We trim pressed stainless-steel tank shells as a contract service inside our customers' press shops, and we build our own equipment. The shells are about 300 mm wide and 460 mm long, in 1.5 mm sheet, and no two spring back alike. We need a three-dimensional laser cutting cell: a six-axis arm hanging from a standing portal, with a place beneath for the shell.

The cell works two shifts indoors, among spatter, dust and oil mist. One operator loads by hand from the front. Our fitters put it up on a plain concrete floor with a fork-lift, and service it there. A knocked cutting head must give way and stop the cell. The controller (260 V drives, 24 V brakes), laser source, chiller and light-tight interlocked room are ours already. So is the choice of head: a bought 3 kW fibre head with a capacitive gap sensor.

We build 60 cells a year. This is a middle-priced product: cost matters, but a cell that stands still costs us more. We have a general fabrication and machine shop with welding, cutting, turning, milling, round grinding, gear hobbing and printing. Foundries, moulders, heat treaters and electronics firms supply us. Nobody in our circle grinds gear flanks.

| Need | Target or limit |
|---|---|
| Payload at the tool flange | 10 kg |
| Tool flange | ISO 9409-1-40-4-M6 |
| Reach, vertical axis to wrist centre | 1,450 mm |
| Turn about the vertical | ±180° |
| Speeds, axes 1 to 6 | 180, 180, 185, 385, 400, 460 °/s |
| Nozzle following the sheet | ±8.5 mm at 175 mm/s |
| Repeatability at the wrist | 0.1 mm |
| Standing parts with a shell in place | 5.0 m wide, 2.2 m deep, 3.2 m high |
| Total mass; heaviest single lift | 2.5 t; 1.0 t |
| Height at which the shell is laid | 700 to 950 mm |

The designer's answer:

**What the arm and portal must carry**

I take the 10 kg payload with its centre 180 mm beyond the flange and up to 80 mm to its side. Estimated link masses are 18 kg for the lower arm, 20 kg for the elbow housing with its motors, 15 kg for tube and wrist, and 1.5 kg for the tilting part. The worst pose is the arm stretched out level:

- Axis 2: (18×0.35 + 20×0.75 + 15×1.08 + 1.5×1.33 + 10×1.55) × 9.81 = 540 N m.
- Axis 3: (20×0.05 + 15×0.38 + 1.5×0.62 + 10×0.845) × 9.81 = 158 N m.
- Axes 4 and 5: 10×9.81×√(0.245² + 0.08²) = 25 N m. Through the bevels, axis 6's load can raise motor 5's share to 10×9.81×(0.245 + 0.08×16/24) = 29 N m.
- Axis 1 carries no weight, only about 80 kg m² of inertia.

**A portal that travels in three lifts**

1. *The arm stays in one place.* A travelling carriage would add another driven axis. With the nozzle pointing down, the shell's far lower edge needs the wrist about 1.05 m from the shoulder, and the two arm links give 1.3 m, so travel buys nothing. Held level against the shell's front wall, the nozzle would need 1.31 m, so that edge is cut at a slope.
2. *Four columns, not two.* Two 200 mm columns standing free would sway 0.18 mm per kN fore and aft. Four with both ends held sway about 0.02 mm. They stand 1,210 mm apart in pairs, each pair tied at mid-height.
3. *200 × 200 × 8 tube throughout.* The two bridge beams sag 0.2 mm under the arm (2,550 N on a 3,850 mm span). In 150 mm tube they would sag about 0.5 mm.
4. *Bolted at the column tops.* Welded in one piece, the portal would weigh about 1.9 t. Split at pairs of 20 mm cap plates with four M16 each, the bridge is the heaviest lift at about 890 kg.
5. *The arm's seat is machined last.* The 30 mm mounting plate is welded in and the bridge stress relieved. Then its face, threads and two sleeve seats are cut in one set-up. Three M16 hold the arm. A 2,000 N m tilt over 365 mm, plus a third of the weight, puts about 6.3 kN on the front bolt, or 40 N/mm².

**Joints with little backlash, though no flank is ground**

6. *Our own spur gears, not bought reducers.* The harness has to pass through the joints, so the axles of axes 1 and 2 are hollow, with a 66 mm bore. Bought hollow reducers of that size would be the dearest items in the arm, and we can hob the gears and have them hardened.
7. *Tapered last stages.* On axes 1 to 4 each flank leans by 0.75°, and a spring pushes the pinion endwise until both flanks bear. On axes 1 and 2, 2 mm of float takes up 2×2×tan 0.75° = 0.052 mm. Rated torque pushes back with 4,780 N × tan 0.75° = 63 N, and the spring gives 97 N. Above that, friction holds the shallow taper.

| Axis | Motor, ratio | Rated / peak, N m | Needed, N m | Motor speed, rpm |
|---|---|---|---|---|
| 1 | 1.5 kW, 143.3 | 660 / 1,400 | acceleration only | 4,300 of 4,500 |
| 2 | 1.5 kW, 143.3 | 660 / 1,400 | 540 | 4,300 of 4,500 |
| 3 | 750 W, 92.1 | 212 / 400 | 158 | 2,840 of 4,500 |
| 4 | 200 W, 50 | 30 / 50 | 25 | 3,210 of 5,000 |
| 5 | 200 W, 70.7 | 26 / 50 | 29 | 4,710 of 5,000 |
| 6 | 200 W, 53 | 8 / 12 | 8 at 80 mm offset | 4,070 of 5,000 |

Peak torque brings axis 1 to full speed in about 0.2 s.

8. *Taper roller bearings, 110 × 150 × 25, on the two main axles.* They carry the tilting moment and leave the bore free. Ground shims set their preload.
9. *Twelve M10 on an 88 mm circle join each main axle to its link.* At 35 kN each and a friction of 0.15 they hold 2,770 N m, about twice the peak.
10. *A stop that tilts.* A fixed 22 mm pin and a 26 mm lug at 232 mm radius would leave only ±174°. The pin pivots to the end of a slot, so axis 1 passes 180° and stops at about 181°.

**Keeping weight out of the wrist**

11. *Iron up to the shoulder, aluminium beyond.* Axis 2 has 120 N m to spare, which is 17 kg at the elbow. Iron housings would use up most of that. The arm tube is ductile iron, because at this diameter it is more than twice as stiff as aluminium.
12. *The motors of axes 4 to 6 sit in the elbow housing.* Belts and two concentric shafts drive axes 5 and 6. Moved out to the wrist, two 1.5 kg motors would add 13 N m to axis 3.

**Following a sheet that springs**

13. *A short slide carries the head.* Following with the arm would move more than 60 kg; the slide moves about 3.5 kg. A ball screw of 4 mm lead needs 2,625 rpm for 175 mm/s. Two pins stop it at ±11.5 mm, because pins at ±8.5 mm would leave no room to brake. I take 10⁻⁵ kg m² for rotor, coupling and screw, which at this lead act like 25 kg. With the head, the motor's rated 400 N less 34 N of weight stops them in 28.5 × 0.175² / 2 / 366 = 0.0012 m, or 1.2 mm, and 5 ms of delay adds 0.9 mm. The head plate is 150 mm long, so it covers the 125 mm wiper over the whole 23 mm between the pins.
14. *A bought collision mount* tilts at 40 N m and opens two stop contacts. The tool's weight puts 7 N m on it and an emergency stop about 28.

**Cables and hoses**

15. One harness runs through the hollow axles and the lower arm. Fibre, hoses and slide cables form a separate bundle. Its spare length lies in a U on the bridge, pays out 1.4 m and is drawn back by a 17 N balancer.

**The work stand**

16. The rails lie 823 mm above the floor. The shell's rear edge stands 175 mm in front of the bridge, so it can be lifted straight off.

**Making, at 60 a year**

- Portal and stand: S235 tube, pipe, bar and plate, sawn, cut or bent, then welded and painted. Closed tubes get vent holes.
- Base, frame, their gear covers and the arm tube: sand-cast iron. Lower arm, elbow housing and its gear cover, wrist fork: sand-cast A356, heat treated. Patterns need draft, cores need openings for their prints, and most machined faces carry 3 mm of stock.
- Gears: 16MnCr5, hobbed slightly thin for growth in hardening, with bores or seats ground afterwards.
- Elbow cover and axis 4 gear case: nylon powder printing, which spares two moulds.
- Shafts, spacers and flanges: turned. Motor plate and slide parts: milled.
- Bought: motors, bearings, seals, belts, hypoid and bevel sets, linear guide, ball screw, collision mount, head, height controller, balancer.

**Assembly and service**

1. Stand and anchor the side frames; bolt on the bridge.
2. Mesh each main axle with its intermediate shaft on the bench, lower both into the frame, close the covers and fit the motors.
3. Screw on the base, then the lower arm, then the finished upper arm.
4. Draw in the harness and close the caps and covers.
5. Lift the arm onto its sleeves and bolt it.
6. Fit slide, head and bundle; set the stand; fill the gear cases; set each axis on its zero notches.

In service, the battery changes from outside, the belts tension by sliding their motors, and the cable cover, elbow cover and caps open the wiring.

**Check against the brief**

- Payload 10 kg: missed on axis 5, with 29 N m against 26 rated. It needs a stronger motor than the one drawn, and then a test. The other rated torques hold the load in the worst pose, axis 6 with less than 1 N m to spare, but gear and bearing life aren't proven and must be worked out for two shifts.
- Tool flange: met, four M6 and a 6 mm pin hole on a 40 mm circle, with a 25 mm recess.
- Reach: met, 150 + 700 + 600 = 1,450 mm.
- Turn ±180°: met at the joint, whose stop lies at about 181°; whether the head's bundle follows the whole turn is to be tested, once its path round the arm is worked out.
- Speeds: to be tested. Each motor turns fast enough for its axis alone, but lifting the full payload at full stretch and full speed takes 540 N m × 3.14 rad/s = 1,700 W on axis 2 for a moment, from a 1.5 kW motor. Its torque curve must show 3.9 N m at 4,300 rpm, or the motor must grow. Axes 5 and 6 together, in the adverse sense, would need about 6,400 rpm from motor 6, so the controller must slow them.
- Following ±8.5 mm at 175 mm/s: to be tested. The motor is fast enough, and the stop pins leave 3 mm at each end for the 2.1 mm that braking takes. If the power fails there, the slide can still run onto the pins, and the blow on pins, nut and screw has yet to be calculated.
- Repeatability 0.1 mm: missed by this sum, and still to be tested. First-stage backlash leaves 0.1/81/11.5 rad on axis 1, which is 0.16 mm at full reach when the load reverses. The motor resolvers can't see it. The first-stage wheels of axes 1 to 3 must be split and sprung against both flanks, yet gently enough that their shafts still slide endwise for the tapered pinions; spring force and tooth width have to be worked out, and friction will rise.
- Size: met, 4.45 × 1.97 × 2.90 m within 5.0 × 2.2 × 3.2 m.
- Mass: met, estimated 2.2 t of 2.5 t; heaviest lift about 0.89 t of 1.0 t.
- Laying height: met, 823 mm within 700 to 950 mm, and the stand is open to the front for loading by hand.
- Knocked head: to be tested. The slide's guide block has little in hand at the knock that trips the mount. Its load there must first be set against the maker's static moments.
- Spatter, dust and oil mist: not shown. Seals, gaskets and a slide wiper are drawn, but the head's plastic hoses run bare and need a spatter sleeve.
- Plain concrete floor: not shown; the anchors' pull must be checked against each site's slab.
- Cost: not costed; castings, bought parts and hours must be priced before release.

Weak spots still open, as the controller's limits aren't set yet:

- Axis 6 turns ±400°, which can twist the head's bundle further than it bears. The bundle also kinks with the arm folded over backwards. The controller must bar those poses.
- At full stretch the fibre's loop reaches 1.92 m from axis 1, and the nearest column corner stands at 1.84 m. That needs a software limit too, and the buyer must say whether the reach left there is enough.

**Fibre loop and first-stage wheels**

The fibre's last loop has a radius of about 80 mm, to be checked against its maker's limit. This one I can't accept: 3 kW fibres usually need well over 100 mm and can burn through if bent tighter, so the loop must be widened, and every other bend held, to the maker's figure. The loop may then reach nearer the columns and tighten the software limit there.

The model that follows still shows loop, wheels and motor 5 unchanged. Each holds up release, and the laser stays off until all the fibre's bends keep to that figure.

design.py (build123d, millimetres) builds the pieces and their assembly, and ends with product, the parts list, where each made piece names the folder of its shop programs. Part 1 of 5:

FILE: design.py
"""Laser cutting cell: a six-axis arm of 1.45 m reach that hangs under a welded portal."""

from collections import defaultdict, namedtuple
from contextlib import contextmanager
from functools import cache
from math import acos, atan, atan2, cos, degrees, dist, pi, radians, sin, tan

from build123d import *


def polar(r, angle, about=(0, 0)):
    return (about[0] + r * cos(radians(angle)), about[1] + r * sin(radians(angle)))


def ring(d, count, start=0, about=(0, 0)):
    return [polar(d / 2, start + 360 * k / count, about) for k in range(count)]


def grid(us, vs):
    return [(u, v) for u in us for v in vs]


def both(size):
    return (-size, size)


# ---------------------------------------------------------------- main sizes

# Arm. Each link has x forward, y to the left and z away from the base face.
SHOULDER = (150, 486.5)
LOWER_ARM, UPPER_ARM, WRIST = 700, 600, 65
POSE = (70, -23.5, 2, -50, 60, 42)
RANGES = ((-180, 180), (-90, 150), (-245, 65), (-200, 200), (-115, 115), (-400, 400))
SLIDE_TRAVEL = 11.5  # each way to the stop pins: 8.5 to follow the sheet, and 3 to brake in

# Portal
SPAN, PAIR, TUBE, TUBE_WALL, TUBE_R = 3850, 1210, 200, 8, 14
FOOT, GROUT = (600, 1800, 25), 3  # the plates lie on a bed of grout
FOOT_TOP = GROUT + FOOT[2]
CAP, CAP_T, CAP_BOLTS = 400, 20, grid(both(170), both(170))
COLUMN_TOP, TIE_HEIGHT, BRIDGE_PAIR = 2060, 975, 680
END_BEAM_Z = COLUMN_TOP + 2 * CAP_T
BRIDGE_Z = END_BEAM_Z + TUBE
BRIDGE_TOP = BRIDGE_Z + TUBE
COLUMN_LENGTH, TIE_LENGTH, END_BEAM_LENGTH = COLUMN_TOP - FOOT_TOP, PAIR - TUBE, PAIR + CAP
BRIDGE_LENGTH, CROSS_LENGTH = SPAN + TUBE, BRIDGE_PAIR - TUBE
CROSS_MEMBERS = (-1100, -245, 245, 1100)  # the inner pair backs the mounting plate
ANCHORS = [(255, y) for y in (-830, -430, 0, 430, 830)] + [(-255, y) for y in both(830)]
MOUNT = (710, 880, 30)
ARM_AT = (60, 0, BRIDGE_Z - MOUNT[2])
GUSSET_T = 12

# Spur stages: module, teeth of the pinion, teeth of the wheel, shift of the pinion, taper
# In the last stage of axes 1 to 4 each flank leans by the taper along the tooth, and a spring pushes the pinion endwise until both flanks bear: that mesh has no backlash.
Stage = namedtuple("Stage", "module pinion wheel shift taper", defaults=(0,))
# Those pinions' teeth are thickened, and their wheels' thinned, by a share of the module, so that both keep a tip land at their thin ends.
TAPER, THICKENING = 0.75, 0.08
MAIN_FAST, MAIN_SLOW = Stage(1, 13, 162, 0.3), Stage(2, 12, 138, 0.3, TAPER)
ELBOW_FAST, ELBOW_SLOW = Stage(0.7, 13, 133, 0.3), Stage(1.5, 12, 108, 0.3, TAPER)
ROLL_FAST, ROLL_SLOW = Stage(0.8, 12, 100, 0.3), Stage(1.25, 12, 72, 0.3, -TAPER)
WRIST_SPUR = Stage(1, 22, 56, 0)
# The quench makes a gear grow by 0.05 to 0.1%, so its teeth are hobbed thin by the mean of that; its bore is then ground true to the hardened teeth.
# What the growth scatters, with 0.1 mm of ovality, changes the tooth play of the last stage by +-0.045 mm on axes 1 and 2, +-0.035 on axis 3 and +-0.028 on axis 4.
# The sprung pinions take up +-0.052, +-0.039 and +-0.026. Each is picked by its size over pins to suit its wheel and case, which leaves only the ovality's +-0.018.
# Parallel teeth have 0.1 module of backlash, and keep 0.04 mm or more at their tightest place. All this stands in for grinding the flanks
QUENCH_GROWTH = 0.00075
BACKLASH = 0.05  # off each gear with parallel teeth, as a share of its module

PITCH = {3: 0.5, 4: 0.7, 5: 0.8, 6: 1, 8: 1.25, 10: 1.5, 12: 1.75, 16: 2}
CLEARANCE = {3: 3.4, 4: 4.5, 5: 5.5, 6: 6.6, 8: 9, 10: 11, 16: 18.5}
HEAD = {3: 5.5, 4: 7, 5: 8.5, 6: 10, 8: 13, 10: 16}
SEAT_FIT = 0.012  # the interference of a bearing ring: m5 on the shaft, N7 in the housing
ALLOY_FIT = 0.05  # the same for 100 mm rings in light alloy: they go in with the casting at 100 C, and stay tight to 70 C
SMALL_ALLOY_FIT = 0.02  # the same for 35 mm rings in light alloy: P6
PINION_FIT = 0.0015  # what the bore of a motor pinion is ground under its shaft, as a share of it
SHRINK_FIT = 0.001  # what the bore of a keyed wheel is ground under size, as a share of it
SHIM = 1.8  # nominal; ground to suit, it sets the preload of an axle's bearings
STOCK, PRINT = 3, 30  # on the machined faces of castings; the length of core prints
RUNNING_GAP = 2  # milled where a casting comes close to a turning piece


def centres(stage):
    return stage.module * (stage.pinion + stage.wheel) / 2


# ---------------------------------------------------------------- outlines and bodies
# A side ("+Z", "-Y") names a direction, a level is measured along its axis, and a point gives the other two coordinates.
# An outline is a band round circles (u, v, r), anticlockwise; a negative r is a hollow corner.

ACROSS = {"X": (0, 1, 2), "Y": (1, 0, 2), "Z": (2, 0, 1)}


def spot(side, level, point=(0, 0)):
    place = dict(zip(ACROSS[side[-1]], (level, *point)))
    return Vector(place[0], place[1], place[2])


def sign(side):
    return -1 if side[0] == "-" else 1


def on(side, level, point=(0, 0), turn=0):
    """The place whose z points to that side."""
    return Plane(spot(side, level, point), spot(side, 0, (1, 0)), spot(side, sign(side))).location * Rot(0, 0, turn)


def corners(*points):
    """The outline of a polygon (u, v, corner radius)."""
    circles = []
    for a, b, c in zip(points[-1:] + points[:-1], points, points[1:] + points[:1]):
        before, after = atan2(b[1] - a[1], b[0] - a[0]), atan2(c[1] - b[1], c[0] - b[0])
        bend = (after - before + pi) % (2 * pi) - pi
        r = b[2] if bend > 0 else -b[2]
        circles.append((*polar(r / cos(bend / 2), degrees(before + bend / 2) + 90, b), r))
    return circles


def oblong(u0, u1, v0, v1, r):
    return corners((u0, v0, r), (u1, v0, r), (u1, v1, r), (u0, v1, r))


def symmetric(*points):
    """The outline of a polygon, from the corners of its upper half."""
    return corners(*points, *[(u, -v, r) for u, v, r in reversed(points)])


def inset(circles, by):
    return [(u, v, r - by) for u, v, r in circles]


def flipped(circles):
    return [(u, -v, r) for u, v, r in reversed(circles)]


def outline(circles, side="Z", level=0):
    if len(circles) == 1:
        return Wire.make_circle(circles[0][2], Plane(on(side[-1], level, circles[0][:2])))
    normals = [degrees(atan2(b[1] - a[1], b[0] - a[0]) - acos((a[2] - b[2]) / dist(a[:2], b[:2]))) for a, b in zip(circles, circles[1:] + circles[:1])]
    edges = []
    for k, (a, b) in enumerate(zip(circles, circles[1:] + circles[:1])):
        sweep = (normals[k] - normals[k - 1]) % (360 if a[2] > 0 else -360)
        arc = [spot(side, level, polar(a[2], normals[k - 1] + sweep * f, a)) for f in (0, 0.5, 1)]
        if a[2]:
            edges.append(Edge.make_three_point_arc(*arc))
        edges.append(Edge.make_line(arc[2], spot(side, level, polar(b[2], normals[k], b))))
    return Wire(edges)


def sketch(circles, side="Z", level=0):
    return Face(outline(circles, side, level))


def spaced(circles, count, start=0.0):
    """Points at even steps along an outline."""
    path = outline(circles)
    return [(round(p.X, 1), round(p.Y, 1)) for p in (path @ ((k + start) / count % 1) for k in range(count))]


def prism(side, circles, start, end):
    return Solid.extrude(sketch(circles, side, start), spot(side, end - start))


def pad(side, circles, start, end, draft=1.5, edge=0):
    """A cast body that narrows from start to end, where its edge is rounded."""
    taper = abs(end - start) * tan(radians(draft))
    if len(circles) == 1:
        u, v, r = circles[0]
        body = Solid.make_cone(r, r - taper, abs(end - start), Plane(on("-+"[end > start] + side, start, (u, v))))
    else:
        body = Solid.make_loft([outline(circles, side, start), outline(inset(circles, taper), side, end)], ruled=True)
    rim = [e for e in body.edges() if abs((e @ 0.5).dot(spot(side, 1)) - end) < 0.01]
    return body.fillet(edge, rim) if edge else body


def blend(piece, side, level, radius):
    """Fillets the foot of each boss that stands on a flat face."""
    floors = [f for f in piece.faces().filter_by(GeomType.PLANE) if abs(f.center().dot(spot(side, 1)) - level) < 0.01]
    fillet([edge for face in floors for wire in face.inner_wires() for edge in wire.edges()], radius)


def profile(outside, inside=(), edge=0.5, teeth=None):
    """Half the section of a turned piece as (r, z), its outer corners chamfered. Steps read z, d, z, d, ... z."""
    def steps(row):
        return [(row[k] / 2, row[k + end]) for k in range(1, len(row), 2) for end in (-1, 1)]
    points = steps(outside) + steps(inside or (outside[0], 0, outside[-1]))[::-1]
    out = []
    for a, b, c in zip(points[-1:] + points[:-1], points, points[1:] + points[:1]):
        convex = (b[0] - a[0]) * (c[1] - b[1]) > (b[1] - a[1]) * (c[0] - b[0])
        if edge and convex and b[0] not in (0, teeth and tip(teeth) / 2) and min(dist(a, b), dist(b, c)) > 2.2 * edge:
            out += [tuple(b[i] + (n[i] - b[i]) * edge / dist(b, n) for i in (0, 1)) for n in (a, c)]
        else:
            out.append(b)
    return out


def section(points):
    return Face(Wire.make_polygon([(r, 0, z) for r, z in points]))


def spun(points, at=Location()):
    """A body of revolution from (r, z), or from (r, z, corner radius)."""
    face = sketch(corners(*points), "Y") if len(points[0]) == 3 else section(points)
    return Solid.revolve(face, 360, Axis.Z).moved(at)


# ---------------------------------------------------------------- machined features

Cut = namedtuple("Cut", "kind name side level at d depth more", defaults=(0, 0, 0))


def faced(name, side, level, circles, cutter=63, stock=STOCK + 0.5):
    return [Cut("face", name, side, level, circles, cutter, stock)]


def bored(name, side, level, point, steps, fits=(), cored=0):
    """A stepped bore: (diameter, level of its floor), widest first. Diameters that fit have a lead-in."""
    tops = [level] + [floor for _, floor in steps]
    return [Cut("seat" if d in fits else "bore", name, side, top, [point], d, abs(top - floor), cored) for (d, floor), top in zip(steps, tops)]


def sunk(name, side, level, points, d, depth):
    return [Cut("bore", name, side, level, points, d, depth)]


def drilled(name, side, level, points, d, depth):
    return [Cut("drill", name, side, level, points, d, depth)]


def reamed(name, side, level, points, d, depth):
    return [Cut("ream", name, side, level, points, d, depth)]


def tapped(name, side, level, points, d, depth, pitch=0):
    return [Cut("tap", name, side, level, points, d, depth, pitch or PITCH[d])]


def pocketed(name, side, level, circles, depth, cutter):
    return [Cut("pocket", name, side, level, circles, cutter, depth)]


def zero_notch(side, level, angle, radii, about=(0, 0), width=8, depth=3):
    """The notches of two links line up at the zero of their axis, where a gauge key enters both"""
    return pocketed("zero notch", side, level, [(*polar(r, angle, about), width / 2) for r in radii], depth, 0.75 * width)


def plug_port(name, side, level, points, d=16, pitch=1.5, depth=16):
    """A spot face 1 mm into the cast face, and the thread of an oil plug or a cable gland."""
    return sunk(name + " seat", side, level + sign(side), points, d + 8, 2) + tapped(name, side, level - sign(side), points, d, depth, pitch)


def lead_in(cut):
    return 1 if cut.d > 60 else 0.5


def pilot(cut):
    """Diameter and depth of the drill that makes a hole, or goes before its tap or reamer."""
    return {"drill": (cut.d, cut.depth), "ream": (cut.d - 0.2, cut.depth + 1), "tap": (round(cut.d - cut.more + 0.01, 1), cut.depth + 3 * cut.more)}[cut.kind]


def drill_point(d):
    return d / 2 / tan(radians(70))


def removed(cut):
    """The bodies that a feature takes away."""
    out = sign(cut.side)
    if cut.kind == "face":
        return [prism(cut.side, cut.at, cut.level, cut.level + out * cut.depth)]
    if cut.kind == "pocket":
        return [prism(cut.side, cut.at, cut.level, cut.level - out * cut.depth)]
    r = cut.d / 2
    if cut.kind in ("bore", "seat"):
        mouth = [(r, -lead_in(cut)), (r + lead_in(cut), 0)] if cut.kind == "seat" else [(r, 0)]
        points = [(0, -cut.depth), (r, -cut.depth), *mouth]
    else:
        d, deep = pilot(cut)
        points = [(0, -deep - drill_point(d)), (d / 2, -deep)] + ([] if cut.kind == "drill" else [(d / 2, -cut.depth), (r, -cut.depth)]) + [(r, 0)]
    tool = spun(points + [(0, 0)])
    return [tool.moved(on(cut.side, cut.level, point)) for point in cut.at]


def machine(cuts):
    """Takes the features off the piece that is being built."""
    for faces in (True, False):
        if bodies := [body for cut in cuts if (cut.kind == "face") == faces for body in removed(cut)]:
            add(bodies, mode=Mode.SUBTRACT, clean=False)


# ---------------------------------------------------------------- teeth

Teeth = namedtuple("Teeth", "module count shift start end taper")  # with a positive taper they thicken toward their end


def pinion_teeth(stage, start, end):
    return Teeth(stage.module, stage.pinion, stage.shift, start, end, stage.taper)


def wheel_teeth(stage, start, end):
    return Teeth(stage.module, stage.wheel, -stage.shift, start, end, -stage.taper)


def tip(teeth):
    return round(teeth.module * (teeth.count + 2 + 2 * teeth.shift), 2)


def thinning(teeth, z):
    """What a finished tooth lacks of its full thickness at that level."""
    if not teeth.taper:
        return BACKLASH * teeth.module
    return THICKENING * teeth.module * (1 if teeth.shift < 0 else -1) - (2 * z - teeth.start - teeth.end) * tan(radians(teeth.taper))


def tooth_line(teeth, z):
    """The outline of a 20 degree involute gear at that level, with a tooth on +x."""
    m, n, shift = teeth[:3]
    base, root, top = m * n / 2 * cos(radians(20)), m * (n / 2 - 1.25 + shift), tip(teeth) / 2
    thickness = m * (pi / 2 + 2 * shift * tan(radians(20))) - thinning(teeth, z)

    def involute(a):
        return tan(a) - a

    def at(r, k, flank):
        half = degrees(thickness / (m * n) + involute(radians(20)) - involute(acos(min(base / r, 1))))
        return Vector(*polar(r, 360 * k / n + flank * half), z)

    low = max(base, root)
    edges = []
    for k in range(n):
        for flank in (-1, 1):
            points = [at(low + f * (top - low), k, flank) for f in (0, 0.08, 0.25, 0.5, 0.75, 1)]
            edges.append(Edge.make_spline(points) if teeth.taper and low > root else Edge.make_three_point_arc(points[0], points[3], points[5]))
            if low > root:
                edges.append(Edge.make_line(at(root, k, flank), at(low, k, flank)))
        edges += [Edge.make_line(at(top, k, -1), at(top, k, 1)), Edge.make_three_point_arc(at(root, k, 1), at(root, k + 0.5, 0), at(root, k + 1, -1))]
    return Wire(edges)


def hob(teeth):
    """Puts teeth in place of the blank's rim."""
    inside, levels = tip(teeth) / 2 - 2.25 * teeth.module - 0.03, (teeth.start, teeth.end)
    revolve(section([(inside, teeth.start), (tip(teeth), teeth.start), (tip(teeth), teeth.end), (inside, teeth.end)]), Axis.Z, mode=Mode.SUBTRACT)
    if teeth.taper:
        add(Solid.make_loft([tooth_line(teeth, z) for z in levels], ruled=True) - prism("Z", [(0, 0, inside)], *levels))
    else:
        add(Solid.extrude(Face(tooth_line(teeth, teeth.start), [outline([(0, 0, inside)], "Z", teeth.start)]), (0, 0, teeth.end - teeth.start)))


# ---------------------------------------------------------------- end stops of axes 2 and 3
# A lug on the lower arm meets a damper just past each end of the range, and squeezes it against a cast abutment on the gear cover.

# Axis, angle of the lug at zero, range, half the lug's width; the damper's radius at each end, its length, thickness and height, its flange's width, level and screw
EndStop = namedtuple("EndStop", "centre lug range half radii length thick height flange seat screw")
OVERTRAVEL, DAMPER_FLANGE_T = 1, 2.5


def beside_lug(stop, end, radius, offset):
    """A point that lies so far beyond the lug's flank, with the lug at end 0 or 1 of its travel."""
    sense = 1 - 2 * end
    angle = stop.lug - stop.range[end] + sense * OVERTRAVEL
    return polar(stop.half + offset, angle + 90 * sense, polar(radius, angle, stop.centre))


def stop_patch(stop, end, radii, offsets, r):
    square = [(radii[0], offsets[0]), (radii[1], offsets[0]), (radii[1], offsets[1]), (radii[0], offsets[1])]
    return corners(*[(*beside_lug(stop, end, *p), r) for p in square[::1 - 2 * end]])


def damper_screws(stop):
    return grid(both(stop.length / 4), (stop.thick + stop.flange - stop.screw,))


def damper_seats(stop):
    cuts = []
    for end, radius in enumerate(stop.radii):
        radii = [radius + by for by in both(stop.length / 2 + 4.5)]
        cuts += (pocketed("damper flange", "-Y", stop.seat - 1.5, stop_patch(stop, end, radii, (stop.thick - 4, stop.thick + stop.flange + 1), 4.2), 1.5, 8)
                 + pocketed("damper face", "-Y", stop.seat - 1.5, stop_patch(stop, end, radii, (stop.thick - 9, stop.thick), 4.2), stop.height + 2, 8)
                 + tapped("damper screws", "-Y", stop.seat, [beside_lug(stop, end, radius + u, v) for u, v in damper_screws(stop)], stop.screw, 11))
    return cuts


# ---------------------------------------------------------------- portal
# The cut edges of portal and stand are broken with a hand grinder before painting; they are drawn square

def plate(circles, thickness, holes=(), cuts=()):
    """A piece cut from flat stock. Holes are (diameter, points)."""
    with BuildPart() as flat:
        with BuildSketch() as blank:
            add(sketch(circles))
            for d, points in holes:
                with Locations(*points):
                    Circle(d / 2, mode=Mode.SUBTRACT)
        extrude(blank.sketch, thickness, dir=(0, 0, 1))
        machine(cuts)
    return flat.part


def centred(length, width, r):
    return oblong(-length / 2, length / 2, -width / 2, width / 2, r)


def square_tube(length, cuts=()):
    with BuildPart() as tube:
        with BuildSketch() as walls:
            RectangleRounded(TUBE, TUBE, TUBE_R)
            RectangleRounded(TUBE - 2 * TUBE_WALL, TUBE - 2 * TUBE_WALL, TUBE_R - TUBE_WALL, mode=Mode.SUBTRACT)
        extrude(walls.sketch, length)
        machine(cuts)
    return tube.part


VENT = drilled("vent", "+Y", TUBE / 2, [(50, 60)], 6, TUBE_WALL + 2)
HANGER_AT, HANGER_HOLES = (12, BRIDGE_Z + 58), grid((0,), both(32))
# The spare length of the head's bundle lies in a U on the bridge, between two guides, and a spring balancer draws it back
# It pays out 1.4 m through the hanger's ring, so that 2.9 m can hang below the ring. The head is never more than 2.3 m from it.
RESERVE_R, RESERVE_START, RESERVE_END, BALANCER_X, BUNDLE_D = 280, 260, 1600, 1800, 20
BUNDLE_GUIDE, BUNDLE_GUIDE_START, BUNDLE_GUIDE_LENGTH = (6, 40), 300, 1150
ANCHOR_AT = (RESERVE_START - 13, RESERVE_R - 3)
BRIDGE_BEAM_CUTS = (tapped("fibre hanger", "-X", -TUBE / 2, [(HANGER_AT[1] - BRIDGE_Z - TUBE / 2 + v, BRIDGE_LENGTH / 2 + HANGER_AT[0]) for _, v in HANGER_HOLES], 6, TUBE_WALL + 3)
                    + tapped("bundle's bracket", "+Y", TUBE / 2, [(BRIDGE_PAIR / 2 - y, BRIDGE_LENGTH / 2 - x) for x, y in ring(24, 2, 0, ANCHOR_AT)], 6, TUBE_WALL + 3))


def make_foot_plate():
    return plate(centred(*FOOT[:2], 4), FOOT[2], [(22, ANCHORS)])


def make_column():
    return square_tube(COLUMN_LENGTH, VENT)


def make_tie():
    return square_tube(TIE_LENGTH, VENT)


def make_end_beam():
    return square_tube(END_BEAM_LENGTH)


def make_bridge_beam():
    return square_tube(BRIDGE_LENGTH, BRIDGE_BEAM_CUTS)


def make_cross_member():
    return square_tube(CROSS_LENGTH, VENT)


def make_foot_gusset():
    return plate(corners((0, 0, 0), (140, 0, 0), (140, 28, 2), (26, 210, 2), (0, 210, 0)), GUSSET_T)


def make_small_gusset():
    return plate(corners((0, 0, 0), (96, 0, 0), (96, 8, 2), (8, 100, 2), (0, 100, 0)), GUSSET_T)


def make_cap_plate():
    return plate(centred(CAP, CAP, 4), CAP_T, [(18, CAP_BOLTS)])


# The arm's base faces the front, so its x lies along the portal's -y.
BASE_BOLTS = [(280, 0), (-85, 210), (-85, -210)]
MOUNT_HOLES = [(ARM_AT[0] - y, ARM_AT[1] - x) for x, y in BASE_BOLTS]
MOUNT_LIFTING_HOLES = grid((-40, 110), (-120, 160))
MOUNT_CUTS = ([cut for p in MOUNT_HOLES[1:] for cut in bored("guide sleeve seat", "-Z", 0, p, [(35, 7)])]  # the sleeves' chamfers lead them in
              + tapped("base bolts", "-Z", 0, MOUNT_HOLES, 16, MOUNT[2] + 5))


def make_mounting_plate():
    return plate(centred(*MOUNT[:2], 5), MOUNT[2], [(40, MOUNT_LIFTING_HOLES)], MOUNT_CUTS)


BOX, BOX_AT = (362, 450, 268), (-1603, -175)
BEARER, BEARER_PAIR, BOX_SCREWS = (50, 800, 6), 280, (-200, 10)


def make_box_bearer():
    return plate(centred(*BEARER[:2], 3), BEARER[2], [(7, grid((0,), BOX_SCREWS))])


def make_bundle_guide():
    return flat_bar(BUNDLE_GUIDE, BUNDLE_GUIDE_LENGTH)


# ---------------------------------------------------------------- work stand

STAND_AT, STAND_PLATE, STAND_PLATE_SHIFT = (0, -714), (422, 432, 10), (18, -8)
STAND_ANCHORS = grid(both(188), both(192))
POST_X, POST_Y, POST_D, POST_WALL, POST_LENGTH = 123, 112, 33.7, 3.2, 800
POSTS = grid(both(POST_X), both(POST_Y))
RAIL_Z = STAND_PLATE[2] + POST_LENGTH
SHELF_Z, SHELF_T, BAND = 540, 4, (40, 4)
BAND_X, BAND_Y = 2 * POST_X + POST_D, 2 * POST_Y + POST_D
RAIL, RAIL_LENGTH, RAIL_START, CROSS_RAIL_LENGTH = (30, 10), 405, -130, 2 * POST_X - 30
UPRIGHT_LENGTH = RAIL_Z - SHELF_Z - SHELF_T
HOOP_D, HOOP_R, HOOP_LEG, HOOP_FOOT = 10, POST_X - 20, 65, 755
FORMER_T = 6
# The jig is measured from the top of its rails.
JIG_Z = RAIL_Z + RAIL[1]
STOP_EYE, STOP_RIB, STOP_RIB_X, STOP_RIB_LENGTH = (-10, 138), (10, 10), -30, 140
REST, REST_WALL, REST_AT, CROWN, SHELL_T = 40, 3, (0, -128), 184, 1.5
# The stay rises from a rail and butts on the back of the stop.
STAY_PATH, STAY_R = [(POST_X, 205, 0), (POST_X, 205, 35), (18, 140, 94), (18, POST_Y + FORMER_T / 2, 94)], 20
JIG_LUG_T, JIG_LUG_Z, JIG_TAIL_Y, JIG_TAIL_DROP = 6, -14, 255, 70


def make_stand_plate():
    return plate(centred(*STAND_PLATE[:2], 4), STAND_PLATE[2], [(12, STAND_ANCHORS)])


def make_stand_post():
    with BuildPart() as post:
        with BuildSketch():
            Circle(POST_D / 2)
            Circle(POST_D / 2 - POST_WALL, mode=Mode.SUBTRACT)
        extrude(amount=POST_LENGTH)
        machine(POST_VENT)
    return post.part


POST_VENT = drilled("vent", "+Y", POST_D / 2, [(0, 40)], 4, 6)


def flat_bar(size, length):
    with BuildPart() as bar:
        Box(*size, length, align=(Align.CENTER, Align.CENTER, Align.MIN))
    return bar.part


def make_shelf():
    x, y, notch = BAND_X / 2 + BAND[1], BAND_Y / 2 + BAND[1], 40
    quarter = [(x, y - notch, 1), (x - notch, y - notch, 8), (x - notch, y, 1)]
    half = quarter + [(-u, v, r) for u, v, r in reversed(quarter)]
    return plate(corners(*half, *[(-u, -v, r) for u, v, r in half]), SHELF_T)


def make_shelf_front_band():
    return flat_bar(BAND, BAND_X)


def make_shelf_side_band():
    return flat_bar(BAND, BAND_Y)


def make_jig_rail():
    return flat_bar(RAIL, RAIL_LENGTH)


def make_jig_cross_rail():
    return flat_bar(RAIL, CROSS_RAIL_LENGTH)


def make_jig_upright():
    return flat_bar(RAIL, UPRIGHT_LENGTH)


def make_jig_hoop():
    with BuildPart() as hoop:
        with BuildLine(Plane.XZ):
            Line((-HOOP_R, 0), (-HOOP_R, HOOP_LEG))
            ThreePointArc((-HOOP_R, HOOP_LEG), (0, HOOP_LEG + HOOP_R), (HOOP_R, HOOP_LEG))
            Line((HOOP_R, HOOP_LEG), (HOOP_R, 0))
        with BuildSketch(Plane((-HOOP_R, 0, 0))):
            Circle(HOOP_D / 2)
        sweep()
    return hoop.part


def make_jig_stop():
    """The shell's rear stop, with a lifting eye and a hooked tab."""
    return plate(corners((-76, 0, 0), (14, 0, 0), (30, 80, 20), (30, 108, 3), (90, 108, 8), (90, 148, 3), (76, 148, 3), (76, 124, 4), (12, 124, 4), (12, 158, 16), (-36, 158, 16),
                         (-36, 88, 6), (-54, 78, 8)), FORMER_T, [(22, [STOP_EYE])])


def make_jig_rib():
    return flat_bar(STOP_RIB, STOP_RIB_LENGTH)


def make_jig_rest():
    with BuildPart() as rest:
        with BuildSketch():
            RectangleRounded(REST, REST, 2 * REST_WALL)
            RectangleRounded(REST - 2 * REST_WALL, REST - 2 * REST_WALL, REST_WALL, mode=Mode.SUBTRACT)
        extrude(amount=CROWN - SHELL_T)
    return rest.part


def make_jig_stay():
    with BuildPart() as stay:
        with BuildLine():
            FilletPolyline(*STAY_PATH, radius=STAY_R)
        with BuildSketch(Plane(STAY_PATH[0])):
            Circle(HOOP_D / 2)
        sweep()
    return stay.part


JIG_SCREW_CUTS = tapped("stop screw", "+Z", JIG_LUG_T, [(0, 0)], 10, JIG_LUG_T + 4)


def make_jig_lug():
    return plate(oblong(-17, 17, -16, 14, 6), JIG_LUG_T, cuts=JIG_SCREW_CUTS)


def make_jig_tail():
    return plate(corners((-38, -14, 5), (15, -14, 5), (15, JIG_TAIL_DROP, 0), (-38, JIG_TAIL_DROP, 0)), JIG_LUG_T, cuts=JIG_SCREW_CUTS)


# Height; y and half width of the front; y and half width of the hips; y of the rear
SHELL_ROWS = [(0, -330, 56, -246, 135, 190), (45, -325, 55, -240, 134, 182), (85, -306, 54, -226, 127, 165), (127, -256, 52, -190, 112, 135),
              (160, -219, 47, -162, 90, 90), (177, -192, 38, -146, 66, 35), (CROWN, -160, 24, -126, 38, -30)]
SHELL_NOSE, NOSE_FLAP = corners((-48, -360, 14), (48, -360, 14), (62, -270, 14), (-62, -270, 14)), (-42, 79)
SHELL_SKIRT, SKIRT_FLAP = corners((80, -285, 14), (149, -246, 30), (149, 20, 14), (80, 20, 14)), (-125, 48)
SHELL_REAR = POST_Y - FORMER_T / 2 - STOP_RIB[1]
SHELL_ARCH = corners((-353, -140, 0), (-241, -140, 0), (-241, 45, 10), (-227, 62, 6), (-241, 79, 6), (-224, 96, 10), (-226, 112, 10), (-262, 108, 30), (-292, 78, 30), (-353, 67, 8))
SHELL_HEM = corners((-250, -140, 0), (30, -140, 0), (30, -78, 0), (-108, -115, 20), (-220, -80, 20), (-250, -45, 0))
SHELL_WINDOW = corners((-204, -54, 8), (-101, -78, 20), (-42, -52, 15), (-42, -16, 6), (-15, -16, 6), (-15, -100, 0), (200, -100, 0), (200, 163, 0), (-155, 163, 30), (-190, 138, 18),
                       (-162, 63, 20), (-204, 37, 10))
SHELL_FAR_WINDOW = corners((-195, -10, 0), (0, -10, 0), (0, 135, 40), (-150, 135, 40))
SHELL_TAIL = corners((110, -60, 0), (200, -60, 0), (200, 200, 0), (-200, 200, 0), (-200, SHELL_REAR, 0), (-20, SHELL_REAR, 20))


def shell_body(wall):
    """The drawn form, or with a wall the room under it."""
    def row(z, front, nose, hip, half, rear):
        side = [(nose, front, 0.6 * nose), (half, hip, 0.7 * half), (half, rear, 0.8 * half)]
        return outline(inset(corners(*side, *[(-x, y, r) for x, y, r in reversed(side)]), wall), "Z", z - wall)

    with BuildPart(mode=Mode.PRIVATE) as form:
        add(Solid.make_loft([row(*sizes) for sizes in SHELL_ROWS]))
        for plan, (foot, top), edge in ((SHELL_NOSE, NOSE_FLAP, 9), (SHELL_SKIRT, SKIRT_FLAP, 6)):
            add(pad("Z", inset(plan, wall), foot - wall, top - wall, 1, edge - wall))
    return form.part


def make_workpiece():
    """A pressed tank shell, half trimmed: a flap hangs from its nose, and a strap and a band frame the window in its flank."""
    with BuildPart() as shell:
        add(shell_body(0))
        add(shell_body(SHELL_T), mode=Mode.SUBTRACT)
        for side, trim, start, end in (("X", SHELL_ARCH, -160, 160), ("X", SHELL_HEM, 0, 160), ("Z", SHELL_TAIL, -5, 200), ("X", SHELL_WINDOW, 10, 160), ("X", SHELL_FAR_WINDOW, -160, 0),
                                       ("Z", oblong(60, 110, -300, 40, 0), -140, 5)):
            add(prism(side, trim, start, end), mode=Mode.SUBTRACT)
    return shell.part


# ---------------------------------------------------------------- base

# Stations along the axles of axes 1 and 2, which are alike
AXLE_D, AXLE_BORE, AXLE_END, AXLE_TOP, AXLE_FLANGE_D = 110, 66, -8, 164, 168
AXLE_SCREWS = ring(88, 12, 15)
OUTER_SEAL, OUTER_BEARING, INNER_BEARING, INNER_SEAL = 8.5, 20, 123, 151.5
HUB_FACE, HUB_FLOOR, HUB_NOTCH = 4, AXLE_END - 21, (74, 94)
W1, W2 = 124.5, -139.5  # station 0 of axis 1 along z, of axis 2 along y
MAIN_BEARING, MAIN_SEAL, LAY_BEARING = (110, 150, 25), (110, 130, 8), (20, 47, 18)
MAIN_SEAT, LAY_SEAT = MAIN_BEARING[1] - SEAT_FIT, LAY_BEARING[1] - SEAT_FIT
MAIN_ABUTMENT = 138  # the bore of shoulder and shim behind a 32922 cup, which clears the cage
# A sprung intermediate shaft: its ends, how far it floats each way in its roller bearings, the bore in its end, and the lengths of the spring and the thrust pin in that
Sprung = namedtuple("Sprung", "start end float bore spring pin")
MAIN_SPRUNG, ELBOW_SPRUNG = Sprung(49, 142, 2, 8, 21, 10), Sprung(-105, -38, 1.5, 6, 14, 8)
# The hub of a motor pinion runs in a lip seal and a needle bearing: their sizes, their depths under the motor's flange, the cup's interference
PinionSeat = namedtuple("PinionSeat", "seal seal_floor needle needle_floor fit")
MAIN_INPUT, ELBOW_INPUT = PinionSeat((30, 42, 7), 25, (30, 37, 20), 46, 0.02), PinionSeat((25, 35, 7), 20, (25, 32, 12), 33, 0.04)

BASE_OUTLINE = [(40, 0, 242), (-318, 220, 22), (-318, -220, 22)]
BASE_RIM, BASE_TOP, BASE_REAR, BOX_FRONT, BOX_TOP, FOOT_PAD = 8, 106, -340, -166, 150, 48
# The lug on gear cover 1 tilts the stop pin to the end of its slot, so that axis 1 passes 180 degrees either way and is stopped at 181
STOP_PIN_AT, STOP_PIN_SEAT, STOP_PIN_D, STOP_PIVOT, STOP_TILT = (232, 0), 109, 22, 80, 21
STOP_SLOT_END = round((STOP_PIN_SEAT - STOP_PIVOT) * tan(radians(STOP_TILT)) + STOP_PIN_D / 2 / cos(radians(STOP_TILT)), 2)
STOP_SLOT = [(STOP_PIN_AT[0], y, 11.2) for y in both(STOP_SLOT_END - 11.2)]
STOP_AXLE, STOP_AXLE_END = (10, 50), 257
BOTTOM_OUTLINE = corners((-338, -150, 12), (-118, -150, 12), (-118, -88, 12), (88, -88, 80), (88, 88, 80), (-118, 88, 12), (-118, 150, 12), (-338, 150, 12))
BOTTOM_SCREWS = grid((-310, -230, -150), both(143)) + grid((-60,), both(81)) + [(81, 0)]
PANEL_Z = 78
PANEL_SCREWS = grid((-124, -42, 42, 124), (PANEL_Z - 53, PANEL_Z + 53))
GUIDE_TUBE_SEAT = 64
BRACKET_HOLES = grid(both(12), (0,))
BASE_BRACKET, BASE_BRACKET_SEAT = (-100, -28), 88


def hub_cuts(side, zero, radius, bore=AXLE_BORE):
    """The seat of a main axle and its V-ring in the link that it is screwed to."""
    return (faced("hub", "+" + side, zero + HUB_FACE, [(0, 0, radius)], 40)
            + bored("axle seat", "+" + side, zero + HUB_FACE, (0, 0), [(128, zero - 1), (AXLE_D + 0.05, zero + AXLE_END), (bore, zero + HUB_FLOOR - STOCK - 1)], [AXLE_D + 0.05], 56)
            + drilled("axle screws", "+" + side, zero + AXLE_END, AXLE_SCREWS, 11, 26) + zero_notch("+" + side, zero + HUB_FACE, 0, HUB_NOTCH))


BASE_CUTS = (
    [cut for x, y in BASE_BOLTS for cut in faced("foot pad", "-Z", 0, [(x, y, 34)], 40)]
    + bored("washer seat", "-Z", W1 + HUB_FLOOR - STOCK - 1, (0, 0), [(112, W1 + HUB_FLOOR)], cored=56)
    + [cut for bolt in BASE_BOLTS[1:] for cut in bored("guide sleeve seat", "-Z", 0, bolt, [(35.1, 20)], [35.1])]
    + drilled("foot bolts", "-Z", 0, BASE_BOLTS, 18.5, 54)
    + tapped("bottom cover screws", "-Z", BASE_RIM, BOTTOM_SCREWS, 5, 11)
    + sunk("bracket seat", "-Z", BASE_BRACKET_SEAT - 4, [BASE_BRACKET], 60, 4)
    + tapped("bracket screws", "-Z", BASE_BRACKET_SEAT, ring(24, 2, 0, BASE_BRACKET), 6, 9)
    + hub_cuts("Z", W1, 95, GUIDE_TUBE_SEAT)
    + sunk("bolt seats", "+Z", FOOT_PAD + 4, BASE_BOLTS, 36, 4)
    + faced("stop pin boss", "+Z", STOP_PIN_SEAT, inset(STOP_SLOT, -13), 40)
    + pocketed("stop pin slot", "+Z", STOP_PIN_SEAT, STOP_SLOT, STOP_PIN_SEAT - STOP_PIVOT + 18, 16)
    + reamed("stop pin axle", "+X", STOP_AXLE_END + 1, [(0, STOP_PIVOT)], STOP_AXLE[0], STOP_AXLE[1] + 1)
    + faced("connector face", "-X", BASE_REAR, oblong(-180, 180, -22, 180, 32), 40, 4)
    + pocketed("connector window", "-X", BASE_REAR, oblong(-115, 115, PANEL_Z - 45, PANEL_Z + 45, 12), 16, 20)
    + tapped("connector plate screws", "-X", BASE_REAR, PANEL_SCREWS, 5, 10))


def casting(body, cores, cuts=()):
    """A cast body less its sand cores, which stand out of it as their prints, and less what is machined."""
    with BuildPart() as piece:
        add(body)
        add(cores, mode=Mode.SUBTRACT)
        machine(cuts)
    return piece.part


@cache
def base_body():
    slope = corners((-360, 24, 0), (-312, 24, 12), (-180, 120, 0), (-360, 120, 0))
    side_pocket = oblong(-121, -49, 180, 280, 16)
    with BuildPart() as base:
        add(pad("Z", BASE_OUTLINE, BASE_RIM, BASE_TOP, 2, 10))
        add(prism("Y", slope, -250, 250), mode=Mode.SUBTRACT)
        add(spun([(0, 100, 0), (190, 100, 0), (186, BASE_TOP + 4, 3), (102, 113, 14), (88, W1 + HUB_FACE + STOCK, 0), (0, W1 + HUB_FACE + STOCK, 0)]))
        add(pad("Z", oblong(BASE_REAR - STOCK, BOX_FRONT, -152, 152, 18), BASE_RIM, BOX_TOP, 1, 10))
        add(pad("Z", oblong(250, 308, -32, 32, 10), BASE_RIM, FOOT_PAD + 2))
        add(pad("Z", inset(STOP_SLOT, -9), 100, STOP_PIN_SEAT + STOCK))
        add([pad("Z", [(x, y, 27)], BASE_RIM, -STOCK, 3) for x, y in BASE_BOLTS])
        # bolt pockets
        add([pad("Z", pocket, 125, FOOT_PAD + 2, 2) for pocket in (oblong(256, 330, -27, 27, 16), side_pocket, flipped(side_pocket))], mode=Mode.SUBTRACT)
    return base.part


@cache
def base_cores():
    """The cable room and the bays between the ribs"""
    bay = corners((-36, 88, 12), (50, 88, 40), (96, 6, 10), (200, 6, 10), (208, 34, 10), (262, 52, 14), (215, 155, 200), (105, 225, 200), (-36, 229, 12))
    heel, flank = oblong(-250, -134, 162, 230, 14), oblong(-119, -48, 88, 166, 12)
    rooms = ((oblong(-330, BOX_FRONT - 11, -136, 136, 14), BOX_TOP - 9), (oblong(-220, -131, -132, 132, 14), 97), ([(0, 0, 74), (-170, 0, 74)], W1 + HUB_FLOOR - STOCK),
             *((side, top) for room, top in ((bay, 97), (flank, 97), (heel, 60)) for side in (room, flipped(room))))
    with BuildPart() as cores:
        for room, top in rooms:
            add([pad("Z", room, BASE_RIM, top, 2, 5), pad("Z", room, BASE_RIM, BASE_RIM - PRINT, 3)])
        add(pad("Z", [(0, 0, 30)], 85, W1 + PRINT, 2))
        add(pad("Z", [(*BASE_BRACKET, 24)], 96, BASE_BRACKET_SEAT - STOCK, 3), mode=Mode.SUBTRACT)
    return cores.solids()


def make_base():
    return casting(base_body(), base_cores(), BASE_CUTS)


# ---------------------------------------------------------------- frame: the gear cases of axes 1 and 2

LAY_1 = polar(centres(MAIN_SLOW), 138)
MOTOR_1 = polar(centres(MAIN_FAST), 243, LAY_1)
LAY_2 = polar(centres(MAIN_SLOW), -70, SHOULDER)
MOTOR_2 = polar(centres(MAIN_FAST), -52, LAY_2)
CASE_1 = [(0, 0, 162), (*LAY_1, 103), (*MOTOR_1, 76)]
CASE_2 = [(*SHOULDER, 162), (*LAY_2, 106), (*MOTOR_2, 42)]
CASE_RIM = 18
JOINT_1, ROOF_1, DECK = W1 + 65, W1 + 123, 312
JOINT_2, FLOOR_2, BACK_2, MOTOR_2_SEAT = W2 + 45, W2 + 107, -23, -10
DECK_OUTLINE = [(0, -4, 101), (*MOTOR_1, 72)]
CHAMBER = [(*SHOULDER, 92), (-30, 335, 31), (128, 326, 22)]
GLAND_BAY = [(*SHOULDER, 88), (-38, 400, 22), (-38, 328, 22)]
CHAMBER_BACK, CHAMBER_FACE = -34, 100
CHAMBER_SCREWS = spaced(inset(CHAMBER, 7), 8, 0.3)
SCREWS_1, SCREWS_2 = spaced(inset(CASE_1, 10), 18), spaced(inset(CASE_2, 10), 15, 0.3)
DOWELS_1, DOWELS_2 = spaced(inset(CASE_1, 10), 2, 0.055), spaced(inset(CASE_2, 10), 2, 0.075)
MAIN_MOTOR_PCD, MAIN_SPIGOT = 115, 95  # IEC 60072 FF115
GLAND_PLATE_AT = (-22, 383)
GLANDS_1 = ring(32, 2, 50, GLAND_PLATE_AT)
GLAND_PLATE_SCREWS = ring(52, 2, 140, GLAND_PLATE_AT)
GLANDS_2, GLAND_2_SEAT = [(46, 332), (21, 338)], CHAMBER_BACK + 1
FRAME_BRACKET, FRAME_BRACKET_SEAT = (62, 372), 28
LUG_AT = (14, 596)
# As the arm hangs, case 1 is filled and breathes through its cover, and case 2 is filled through its back. Each drains at its lowest wall
OIL_PLUG_1, BREATHER, OIL_PLUG_2 = (-60, -118), (-150, -30), polar(122, 13, SHOULDER)
DRAIN_1, DRAIN_1_FACE = (-50, 135), ROOF_1 + 14
PORTS_2, PORTS_2_FACE = [(166, 283), polar(128, 90, SHOULDER)], BACK_2 + 4
ACCESSORY_HOLES = [(-85, 70), (-85, -55), (-45, -72)]
GUIDE_TUBE_TOP = 176  # the bore for the guide tube ends within the deck, and the narrower cored way goes on into the chamber


def inner_seat(side, zero, mouth, out):
    shoulder = zero + INNER_BEARING + MAIN_BEARING[2]
    steps = [(160, zero + mouth), (MAIN_SEAT, shoulder), (MAIN_ABUTMENT, shoulder + RUNNING_GAP), (MAIN_SEAL[1], zero + INNER_SEAL + MAIN_SEAL[2]), (114, zero + AXLE_TOP + 2), (AXLE_BORE, out)]
    return bored("axle bearing", side, zero + mouth - 2, (0, 0) if side == "-Z" else SHOULDER, steps, [MAIN_SEAT, MAIN_SEAL[1]], 56)


def wheel_room(joint, floor, point, stage):
    """The cast wall is milled clear of an intermediate wheel's teeth"""
    d = round(tip(wheel_teeth(stage, joint, floor))) + 2 * RUNNING_GAP
    return bored("room for the wheel", "-Y", joint, point, [(d, floor)], cored=d - 2 * STOCK)


def pinion_bore(side, level, point, spigot, recess, seat, through):
    steps = [(spigot, level - recess), (seat.seal[1], level - seat.seal_floor), (seat.needle[1] - seat.fit, level - seat.needle_floor), (seat.needle[0] + 3, through)]
    return bored("motor spigot, seal and bearing", side, level, point, steps, [d for d, _ in steps[:3]])


def motor_seat(side, level, point):
    return (faced("motor pad", side, level, [(*point, 72)]) + pinion_bore(side, level, point, MAIN_SPIGOT, 5, MAIN_INPUT, level - (DECK - ROOF_1) - 1)
            + tapped("motor screws", side, level, ring(MAIN_MOTOR_PCD, 4, 45, point), 8, 14))


def lay_seat(seat, floor, beyond):
    """The steps for a bearing of a sprung shaft, with room behind it for the inner ring to float."""
    return [(seat, floor), (round(0.8 * seat), floor + beyond)]


# In gear 2 the intermediate shaft and the output wheel lie the other way round, turned over about the middle of their mesh.
MESH_MIDDLE = 84
W2_OVER = W2 + 2 * MESH_MIDDLE

FRAME_CUTS = (
    faced("joint of gear case 1", "-Z", JOINT_1, inset(CASE_1, -3))
    + inner_seat("-Z", W1, 124, W1 + GUIDE_TUBE_TOP + 2)
    + bored("intermediate bearing", "-Z", ROOF_1 - 1, LAY_1, [(56, ROOF_1 + 1), *lay_seat(LAY_SEAT, W1 + MAIN_SPRUNG.end, MAIN_SPRUNG.float)], [LAY_SEAT])
    + tapped("cover screws", "-Z", JOINT_1, SCREWS_1, 8, 18) + reamed("dowels", "-Z", JOINT_1, DOWELS_1, 8, 10)
    + faced("joint of gear case 2", "-Y", JOINT_2, inset(CASE_2, -3))
    + inner_seat("-Y", W2, 108, 45) + wheel_room(JOINT_2, JOINT_2 + 21, LAY_2, MAIN_FAST)
    + bored("intermediate bearing", "-Y", W2 + 97, LAY_2, [(72, W2 + 102), *lay_seat(LAY_SEAT, W2_OVER - MAIN_SPRUNG.start, MAIN_SPRUNG.float)], [LAY_SEAT])
    + tapped("cover screws", "-Y", JOINT_2, SCREWS_2, 8, 20) + reamed("dowels", "-Y", JOINT_2, DOWELS_2, 8, 10)
    + faced("gland plate seat", "-Y", CHAMBER_BACK - 2, [(*GLAND_PLATE_AT, 37)], 20)
    + sunk("cable openings", "-Y", CHAMBER_BACK - 2, GLANDS_1, 22, 16)
    + tapped("gland plate screws", "-Y", CHAMBER_BACK - 2, GLAND_PLATE_SCREWS, 5, 9) + plug_port("glands", "-Y", CHAMBER_BACK, GLANDS_2, depth=13)
    + motor_seat("+Z", DECK, MOTOR_1) + plug_port("drain plug", "+Z", DRAIN_1_FACE, [DRAIN_1], depth=17)
    + tapped("accessory holes", "+Z", DECK - 4, ACCESSORY_HOLES, 8, 16)
    + motor_seat("+Y", MOTOR_2_SEAT, MOTOR_2) + plug_port("oil plug", "+Y", PORTS_2_FACE, PORTS_2)
    + faced("cable cover joint", "+Y", CHAMBER_FACE, inset(CHAMBER, -3))
    + tapped("cable cover screws", "+Y", CHAMBER_FACE, CHAMBER_SCREWS, 6, 14)
    + sunk("bracket seat", "+Y", FRAME_BRACKET_SEAT + 4, [FRAME_BRACKET], 52, 4)
    + tapped("bracket screws", "+Y", FRAME_BRACKET_SEAT, ring(24, 2, 45, FRAME_BRACKET), 6, 9))


@cache
def frame_casting():
    with BuildPart() as frame:
        add(pad("Z", CASE_1, JOINT_1 - STOCK, ROOF_1 + 10, 1, 10))
        add([pad("Z", DECK_OUTLINE, ROOF_1, DECK - 4, 1.5, 8), pad("Z", [(*LAY_1, 36)], ROOF_1, W1 + 160, 2, 6)])
        add(pad("Z", oblong(MOTOR_1[0] - 52, MOTOR_1[0] + 52, MOTOR_1[1] - 52, MOTOR_1[1] + 52, 14), DECK - 14, DECK + STOCK))
        add(pad("Y", CASE_2, JOINT_2 - STOCK, BACK_2, 1, 12))
        add(pad("Y", [(*MOTOR_2, 69)], MOTOR_2_SEAT + STOCK, -84, 2, 38))
        add(pad("Y", [(*LAY_2, 34)], FLOOR_2, -13, 3, 4))
        add([pad("Z", [(*DRAIN_1, 15)], ROOF_1, DRAIN_1_FACE, 3), *(pad("Y", [(*p, 15)], FLOOR_2, PORTS_2_FACE, 3) for p in PORTS_2)])
        add([prism("Y", CHAMBER, CHAMBER_BACK, CHAMBER_FACE + STOCK), pad("Y", GLAND_BAY, CHAMBER_BACK, 40, 1, 8)])
        add(prism("Y", oblong(30, 140, 250, 316, 10), -70, 62))
        add(pad("Y", [(*GLAND_PLATE_AT, 35)], CHAMBER_BACK + 2, CHAMBER_BACK - 2 - STOCK))
        # lifting lug
        add(pad("Y", [(*LUG_AT, 40), (60, 540, 55)], -36, -62, 2, 6))
        add(prism("Y", [(*LUG_AT, 13)], -70, -30), mode=Mode.SUBTRACT)
        # gear rooms
        add(pad("Z", inset(CASE_1, CASE_RIM), JOINT_1 - STOCK, ROOF_1, 1, 3), mode=Mode.SUBTRACT)
        bearing_bosses = [pad("Y", [(*LAY_2, 33)], FLOOR_2 + 1, W2 + 99, 3), pad("Y", [(*MOTOR_2, 31)], FLOOR_2 + 1, MOTOR_2_SEAT - MAIN_INPUT.needle_floor - 5, 2)]
        add(pad("Y", inset(CASE_2, CASE_RIM), JOINT_2 - STOCK, FLOOR_2, 1, 3).cut(*bearing_bosses), mode=Mode.SUBTRACT)
        # cable chamber
        bosses = [pad("Y", [(*SHOULDER, 86)], BACK_2 - 1, 35, 1.5, 8), pad("Y", [(*FRAME_BRACKET, 23)], BACK_2 - 1, FRAME_BRACKET_SEAT + STOCK),
                  pad("Y", [(24, 431, 9), (18, 393, 9)], BACK_2 - 1, 4)]
        add(pad("Y", inset(CHAMBER, 13), CHAMBER_FACE + STOCK, BACK_2, 1, 4).cut(*bosses), mode=Mode.SUBTRACT)
        add(pad("Y", inset(GLAND_BAY, 10), 30, BACK_2, 1, 4).cut(*bosses), mode=Mode.SUBTRACT)
        for side, zero, point, mouth, out in (("+Z", W1, (0, 0), 120, 200), ("+Y", W2, SHOULDER, 104, 180)):
            add(spun([(0, mouth), (71, mouth), (70, 144), (53, 145), (52, 162), (29, 163), (29, out), (0, out)], on(side, zero, point)), mode=Mode.SUBTRACT)
    return frame.part


def make_frame():
    with BuildPart() as frame:
        add(frame_casting())
        machine(FRAME_CUTS)
    return frame.part


def outer_seat(side, zero, point, joint, recess=()):
    steps = [*recess, (MAIN_SEAT, zero + OUTER_BEARING - SHIM), (MAIN_SEAL[1], zero + OUTER_SEAL)]
    return bored("axle bearing", side, joint, point, steps, [MAIN_SEAT, MAIN_SEAL[1]], 102)


COVER_1_FACE, COVER_2_FACE, NECK = JOINT_1 - 11, JOINT_2 - 13, 6
LUG_1, LUG_1_END = [(-STOP_PIN_AT[0], 0, 13), (-188, 0, 13)], BOX_TOP + 2
FLANGE_RECESS = (AXLE_FLANGE_D + 2, JOINT_1 - 1.5)  # clears the flange of axle 1 and the tips of its screws
COVER_1_CUTS = (
    faced("joint", "+Z", JOINT_1, inset(CASE_1, -3)) + outer_seat("+Z", W1, (0, 0), JOINT_1, [FLANGE_RECESS])
    + bored("intermediate bearing", "+Z", JOINT_1, LAY_1, lay_seat(LAY_SEAT, W1 + MAIN_SPRUNG.start, -MAIN_SPRUNG.float), [LAY_SEAT])
    + drilled("screws", "+Z", JOINT_1, SCREWS_1, 9, 13) + reamed("dowels", "+Z", JOINT_1, DOWELS_1, 8, 13)
    + faced("neck", "-Z", W1 + NECK, [(0, 0, 90)]) + bored("seal shoulder", "-Z", W1 + NECK, (0, 0), [(114, W1 + OUTER_SEAL + 1)], cored=100)
    + sunk("screw seats", "-Z", COVER_1_FACE - 1, SCREWS_1, 15, 2)
    + plug_port("oil plug and breather", "-Z", COVER_1_FACE, [OIL_PLUG_1, BREATHER], depth=14) + zero_notch("-Z", W1 + NECK, 0, HUB_NOTCH))


def hub_core(place, joint, floor, neck, wide, narrow):
    """The stepped core of a cover's bearing seat."""
    top = joint + STOCK
    return [spun([(0, neck - PRINT, 0), (narrow - 2, neck - PRINT, 0), (narrow, floor + STOCK, 0), (wide - 1.5, floor + STOCK, 3), (wide, top, 0), (wide - 1.5, top + PRINT, 0), (0, top + PRINT, 0)], place)]


@cache
def gear_cover_1_body():
    with BuildPart() as cover:
        add(pad("Z", CASE_1, JOINT_1 + STOCK, COVER_1_FACE, 2, 1.5))
        add(pad("Z", [(0, 0, 87)], JOINT_1 - 5, W1 + NECK - STOCK, 2))
        add(pad("Z", [(*LAY_1, 35)], JOINT_1 - 5, W1 + MAIN_SPRUNG.start - 9, 4, 5))
        blend(cover, "Z", COVER_1_FACE, 4)
        add(pad("Z", LUG_1, JOINT_1 + STOCK, LUG_1_END, 2, 2))
    return cover.part


def gear_cover_1_cores():
    return hub_core(Location(), JOINT_1, W1 + OUTER_BEARING, W1, 71, 52)


def make_gear_cover_1():
    return casting(gear_cover_1_body(), gear_cover_1_cores(), COVER_1_CUTS)


STOP_2, LAY_2_BOSS = EndStop(SHOULDER, 90, RANGES[1], 13, (128, 110), 38, 12, 12, 13, W2 + NECK, 5), -120
COVER_2_CUTS = (
    faced("joint", "+Y", JOINT_2, inset(CASE_2, -6)) + outer_seat("+Y", W2, SHOULDER, JOINT_2)
    + bored("intermediate bearing", "+Y", JOINT_2, LAY_2, lay_seat(LAY_SEAT, W2_OVER - MAIN_SPRUNG.end, -MAIN_SPRUNG.float), [LAY_SEAT])
    + drilled("screws", "+Y", JOINT_2, SCREWS_2, 9, 15) + reamed("dowels", "+Y", JOINT_2, DOWELS_2, 8, 15)
    + faced("neck", "-Y", W2 + NECK, [(*SHOULDER, 86)]) + bored("seal shoulder", "-Y", W2 + NECK, SHOULDER, [(114, W2 + OUTER_SEAL + 1)], cored=100)
    + sunk("screw seats", "-Y", COVER_2_FACE - 1, SCREWS_2, 17, 6)
    + plug_port("oil plug", "-Y", COVER_2_FACE, [OIL_PLUG_2]) + damper_seats(STOP_2) + zero_notch("-Y", W2 + NECK, 0, HUB_NOTCH, SHOULDER, depth=5))


@cache
def gear_cover_2_body():
    with BuildPart() as cover:
        add(pad("Y", inset(CASE_2, -3), JOINT_2 + STOCK, COVER_2_FACE, 2, 5))
        add(pad("Y", [(*SHOULDER, 86), (*LAY_2, 44)], JOINT_2 - 5, LAY_2_BOSS, 2, 6))
        blend(cover, "Y", COVER_2_FACE, 5)
        add(pad("Y", [(*SHOULDER, 84)], JOINT_2 - 5, W2 + NECK - STOCK, 2))
        # a raised arc joins the two abutments; the rear one runs out as a rib
        top, face = STOP_2.seat - 1, STOP_2.thick - 2.5
        arc = corners(*[(*beside_lug(STOP_2, end, r, face + 6 * (1 - end)), 3) for end, r in ((0, 60), (0, 260), (1, 260), (1, 60))])
        add(pad("Y", [(*SHOULDER, 136)], JOINT_2 - 5, top, 2, 2) & pad("Y", arc, JOINT_2 - 4, top - 1, 2))
        add(pad("Y", stop_patch(STOP_2, 0, (64, 152), (face, face + 22), 5), JOINT_2 - 5, top, 2))
    return cover.part


def gear_cover_2_cores():
    return hub_core(on("+Y", 0, SHOULDER), JOINT_2, W2 + OUTER_BEARING, W2, 71, 52)


def make_gear_cover_2():
    return casting(gear_cover_2_body(), gear_cover_2_cores(), COVER_2_CUTS)


GASKET = 1.5
CABLE_COVER_FACE = CHAMBER_FACE + GASKET
CABLE_COVER_CUTS = (faced("joint", "-Y", CABLE_COVER_FACE, inset(CHAMBER, -4)) + drilled("screws", "-Y", CABLE_COVER_FACE, CHAMBER_SCREWS, 6.6, 10)
                    + sunk("screw seats", "+Y", CABLE_COVER_FACE + 21, CHAMBER_SCREWS, 16, 13))


def cable_cover_body():
    return pad("Y", CHAMBER, CABLE_COVER_FACE - STOCK, CABLE_COVER_FACE + 20, 2, 8)


def cable_cover_cores():
    room, joint = inset(CHAMBER, 18), CABLE_COVER_FACE - STOCK
    return [pad("Y", room, joint, CABLE_COVER_FACE + 14, 2, 3) + pad("Y", room, joint, joint - PRINT, 3)]


def make_cable_cover():
    return casting(cable_cover_body(), cable_cover_cores(), CABLE_COVER_CUTS)


# ---------------------------------------------------------------- lower arm: origin on axis 2, z along the arm

ELBOW = (0, LOWER_ARM)
ARM_PARTING, ARM_WALL = -172, 9
ARM_ROWS = [(0, 78, -211, -141), (200, 76, -208, -141), (440, 64, -201, -139), (600, 57, -195, -134), (700, 55, -191, -130)]  # z, half width, outer y, inner y
SHOULDER_OUT, ELBOW_OUT, ELBOW_IN, ELBOW_AXLE_END, ELBOW_FLOOR = -215, -195, -125, -129, -144
HATCH, HATCH_FACE = (0, 360), -137
ARM_BOSSES = [(285, -211), (438, -206)]  # z, face
ARM_BOSS_X, ARM_BOSS_DEPTH = both(38), 18  # each boss goes on into the cable way, so that its hole stays blind
ELBOW_SCREWS = ring(55, 8, 22.5)
LUG_2_RADII, LUG_3_RADII, ELBOW_NOTCH = (100, 142), (69, 88), (52, 68)
STOP_3 = EndStop((0, 0), -90, [-end for end in RANGES[2][::-1]], 9, (77, 77), 22, 8, 13, 10, -120.5, 4)
ARM_BRACKET_SEAT = -187
SHOULDER_CAP, ELBOW_CAP, HATCH_CAP = (140, 12), (120, 12), (72, 9)
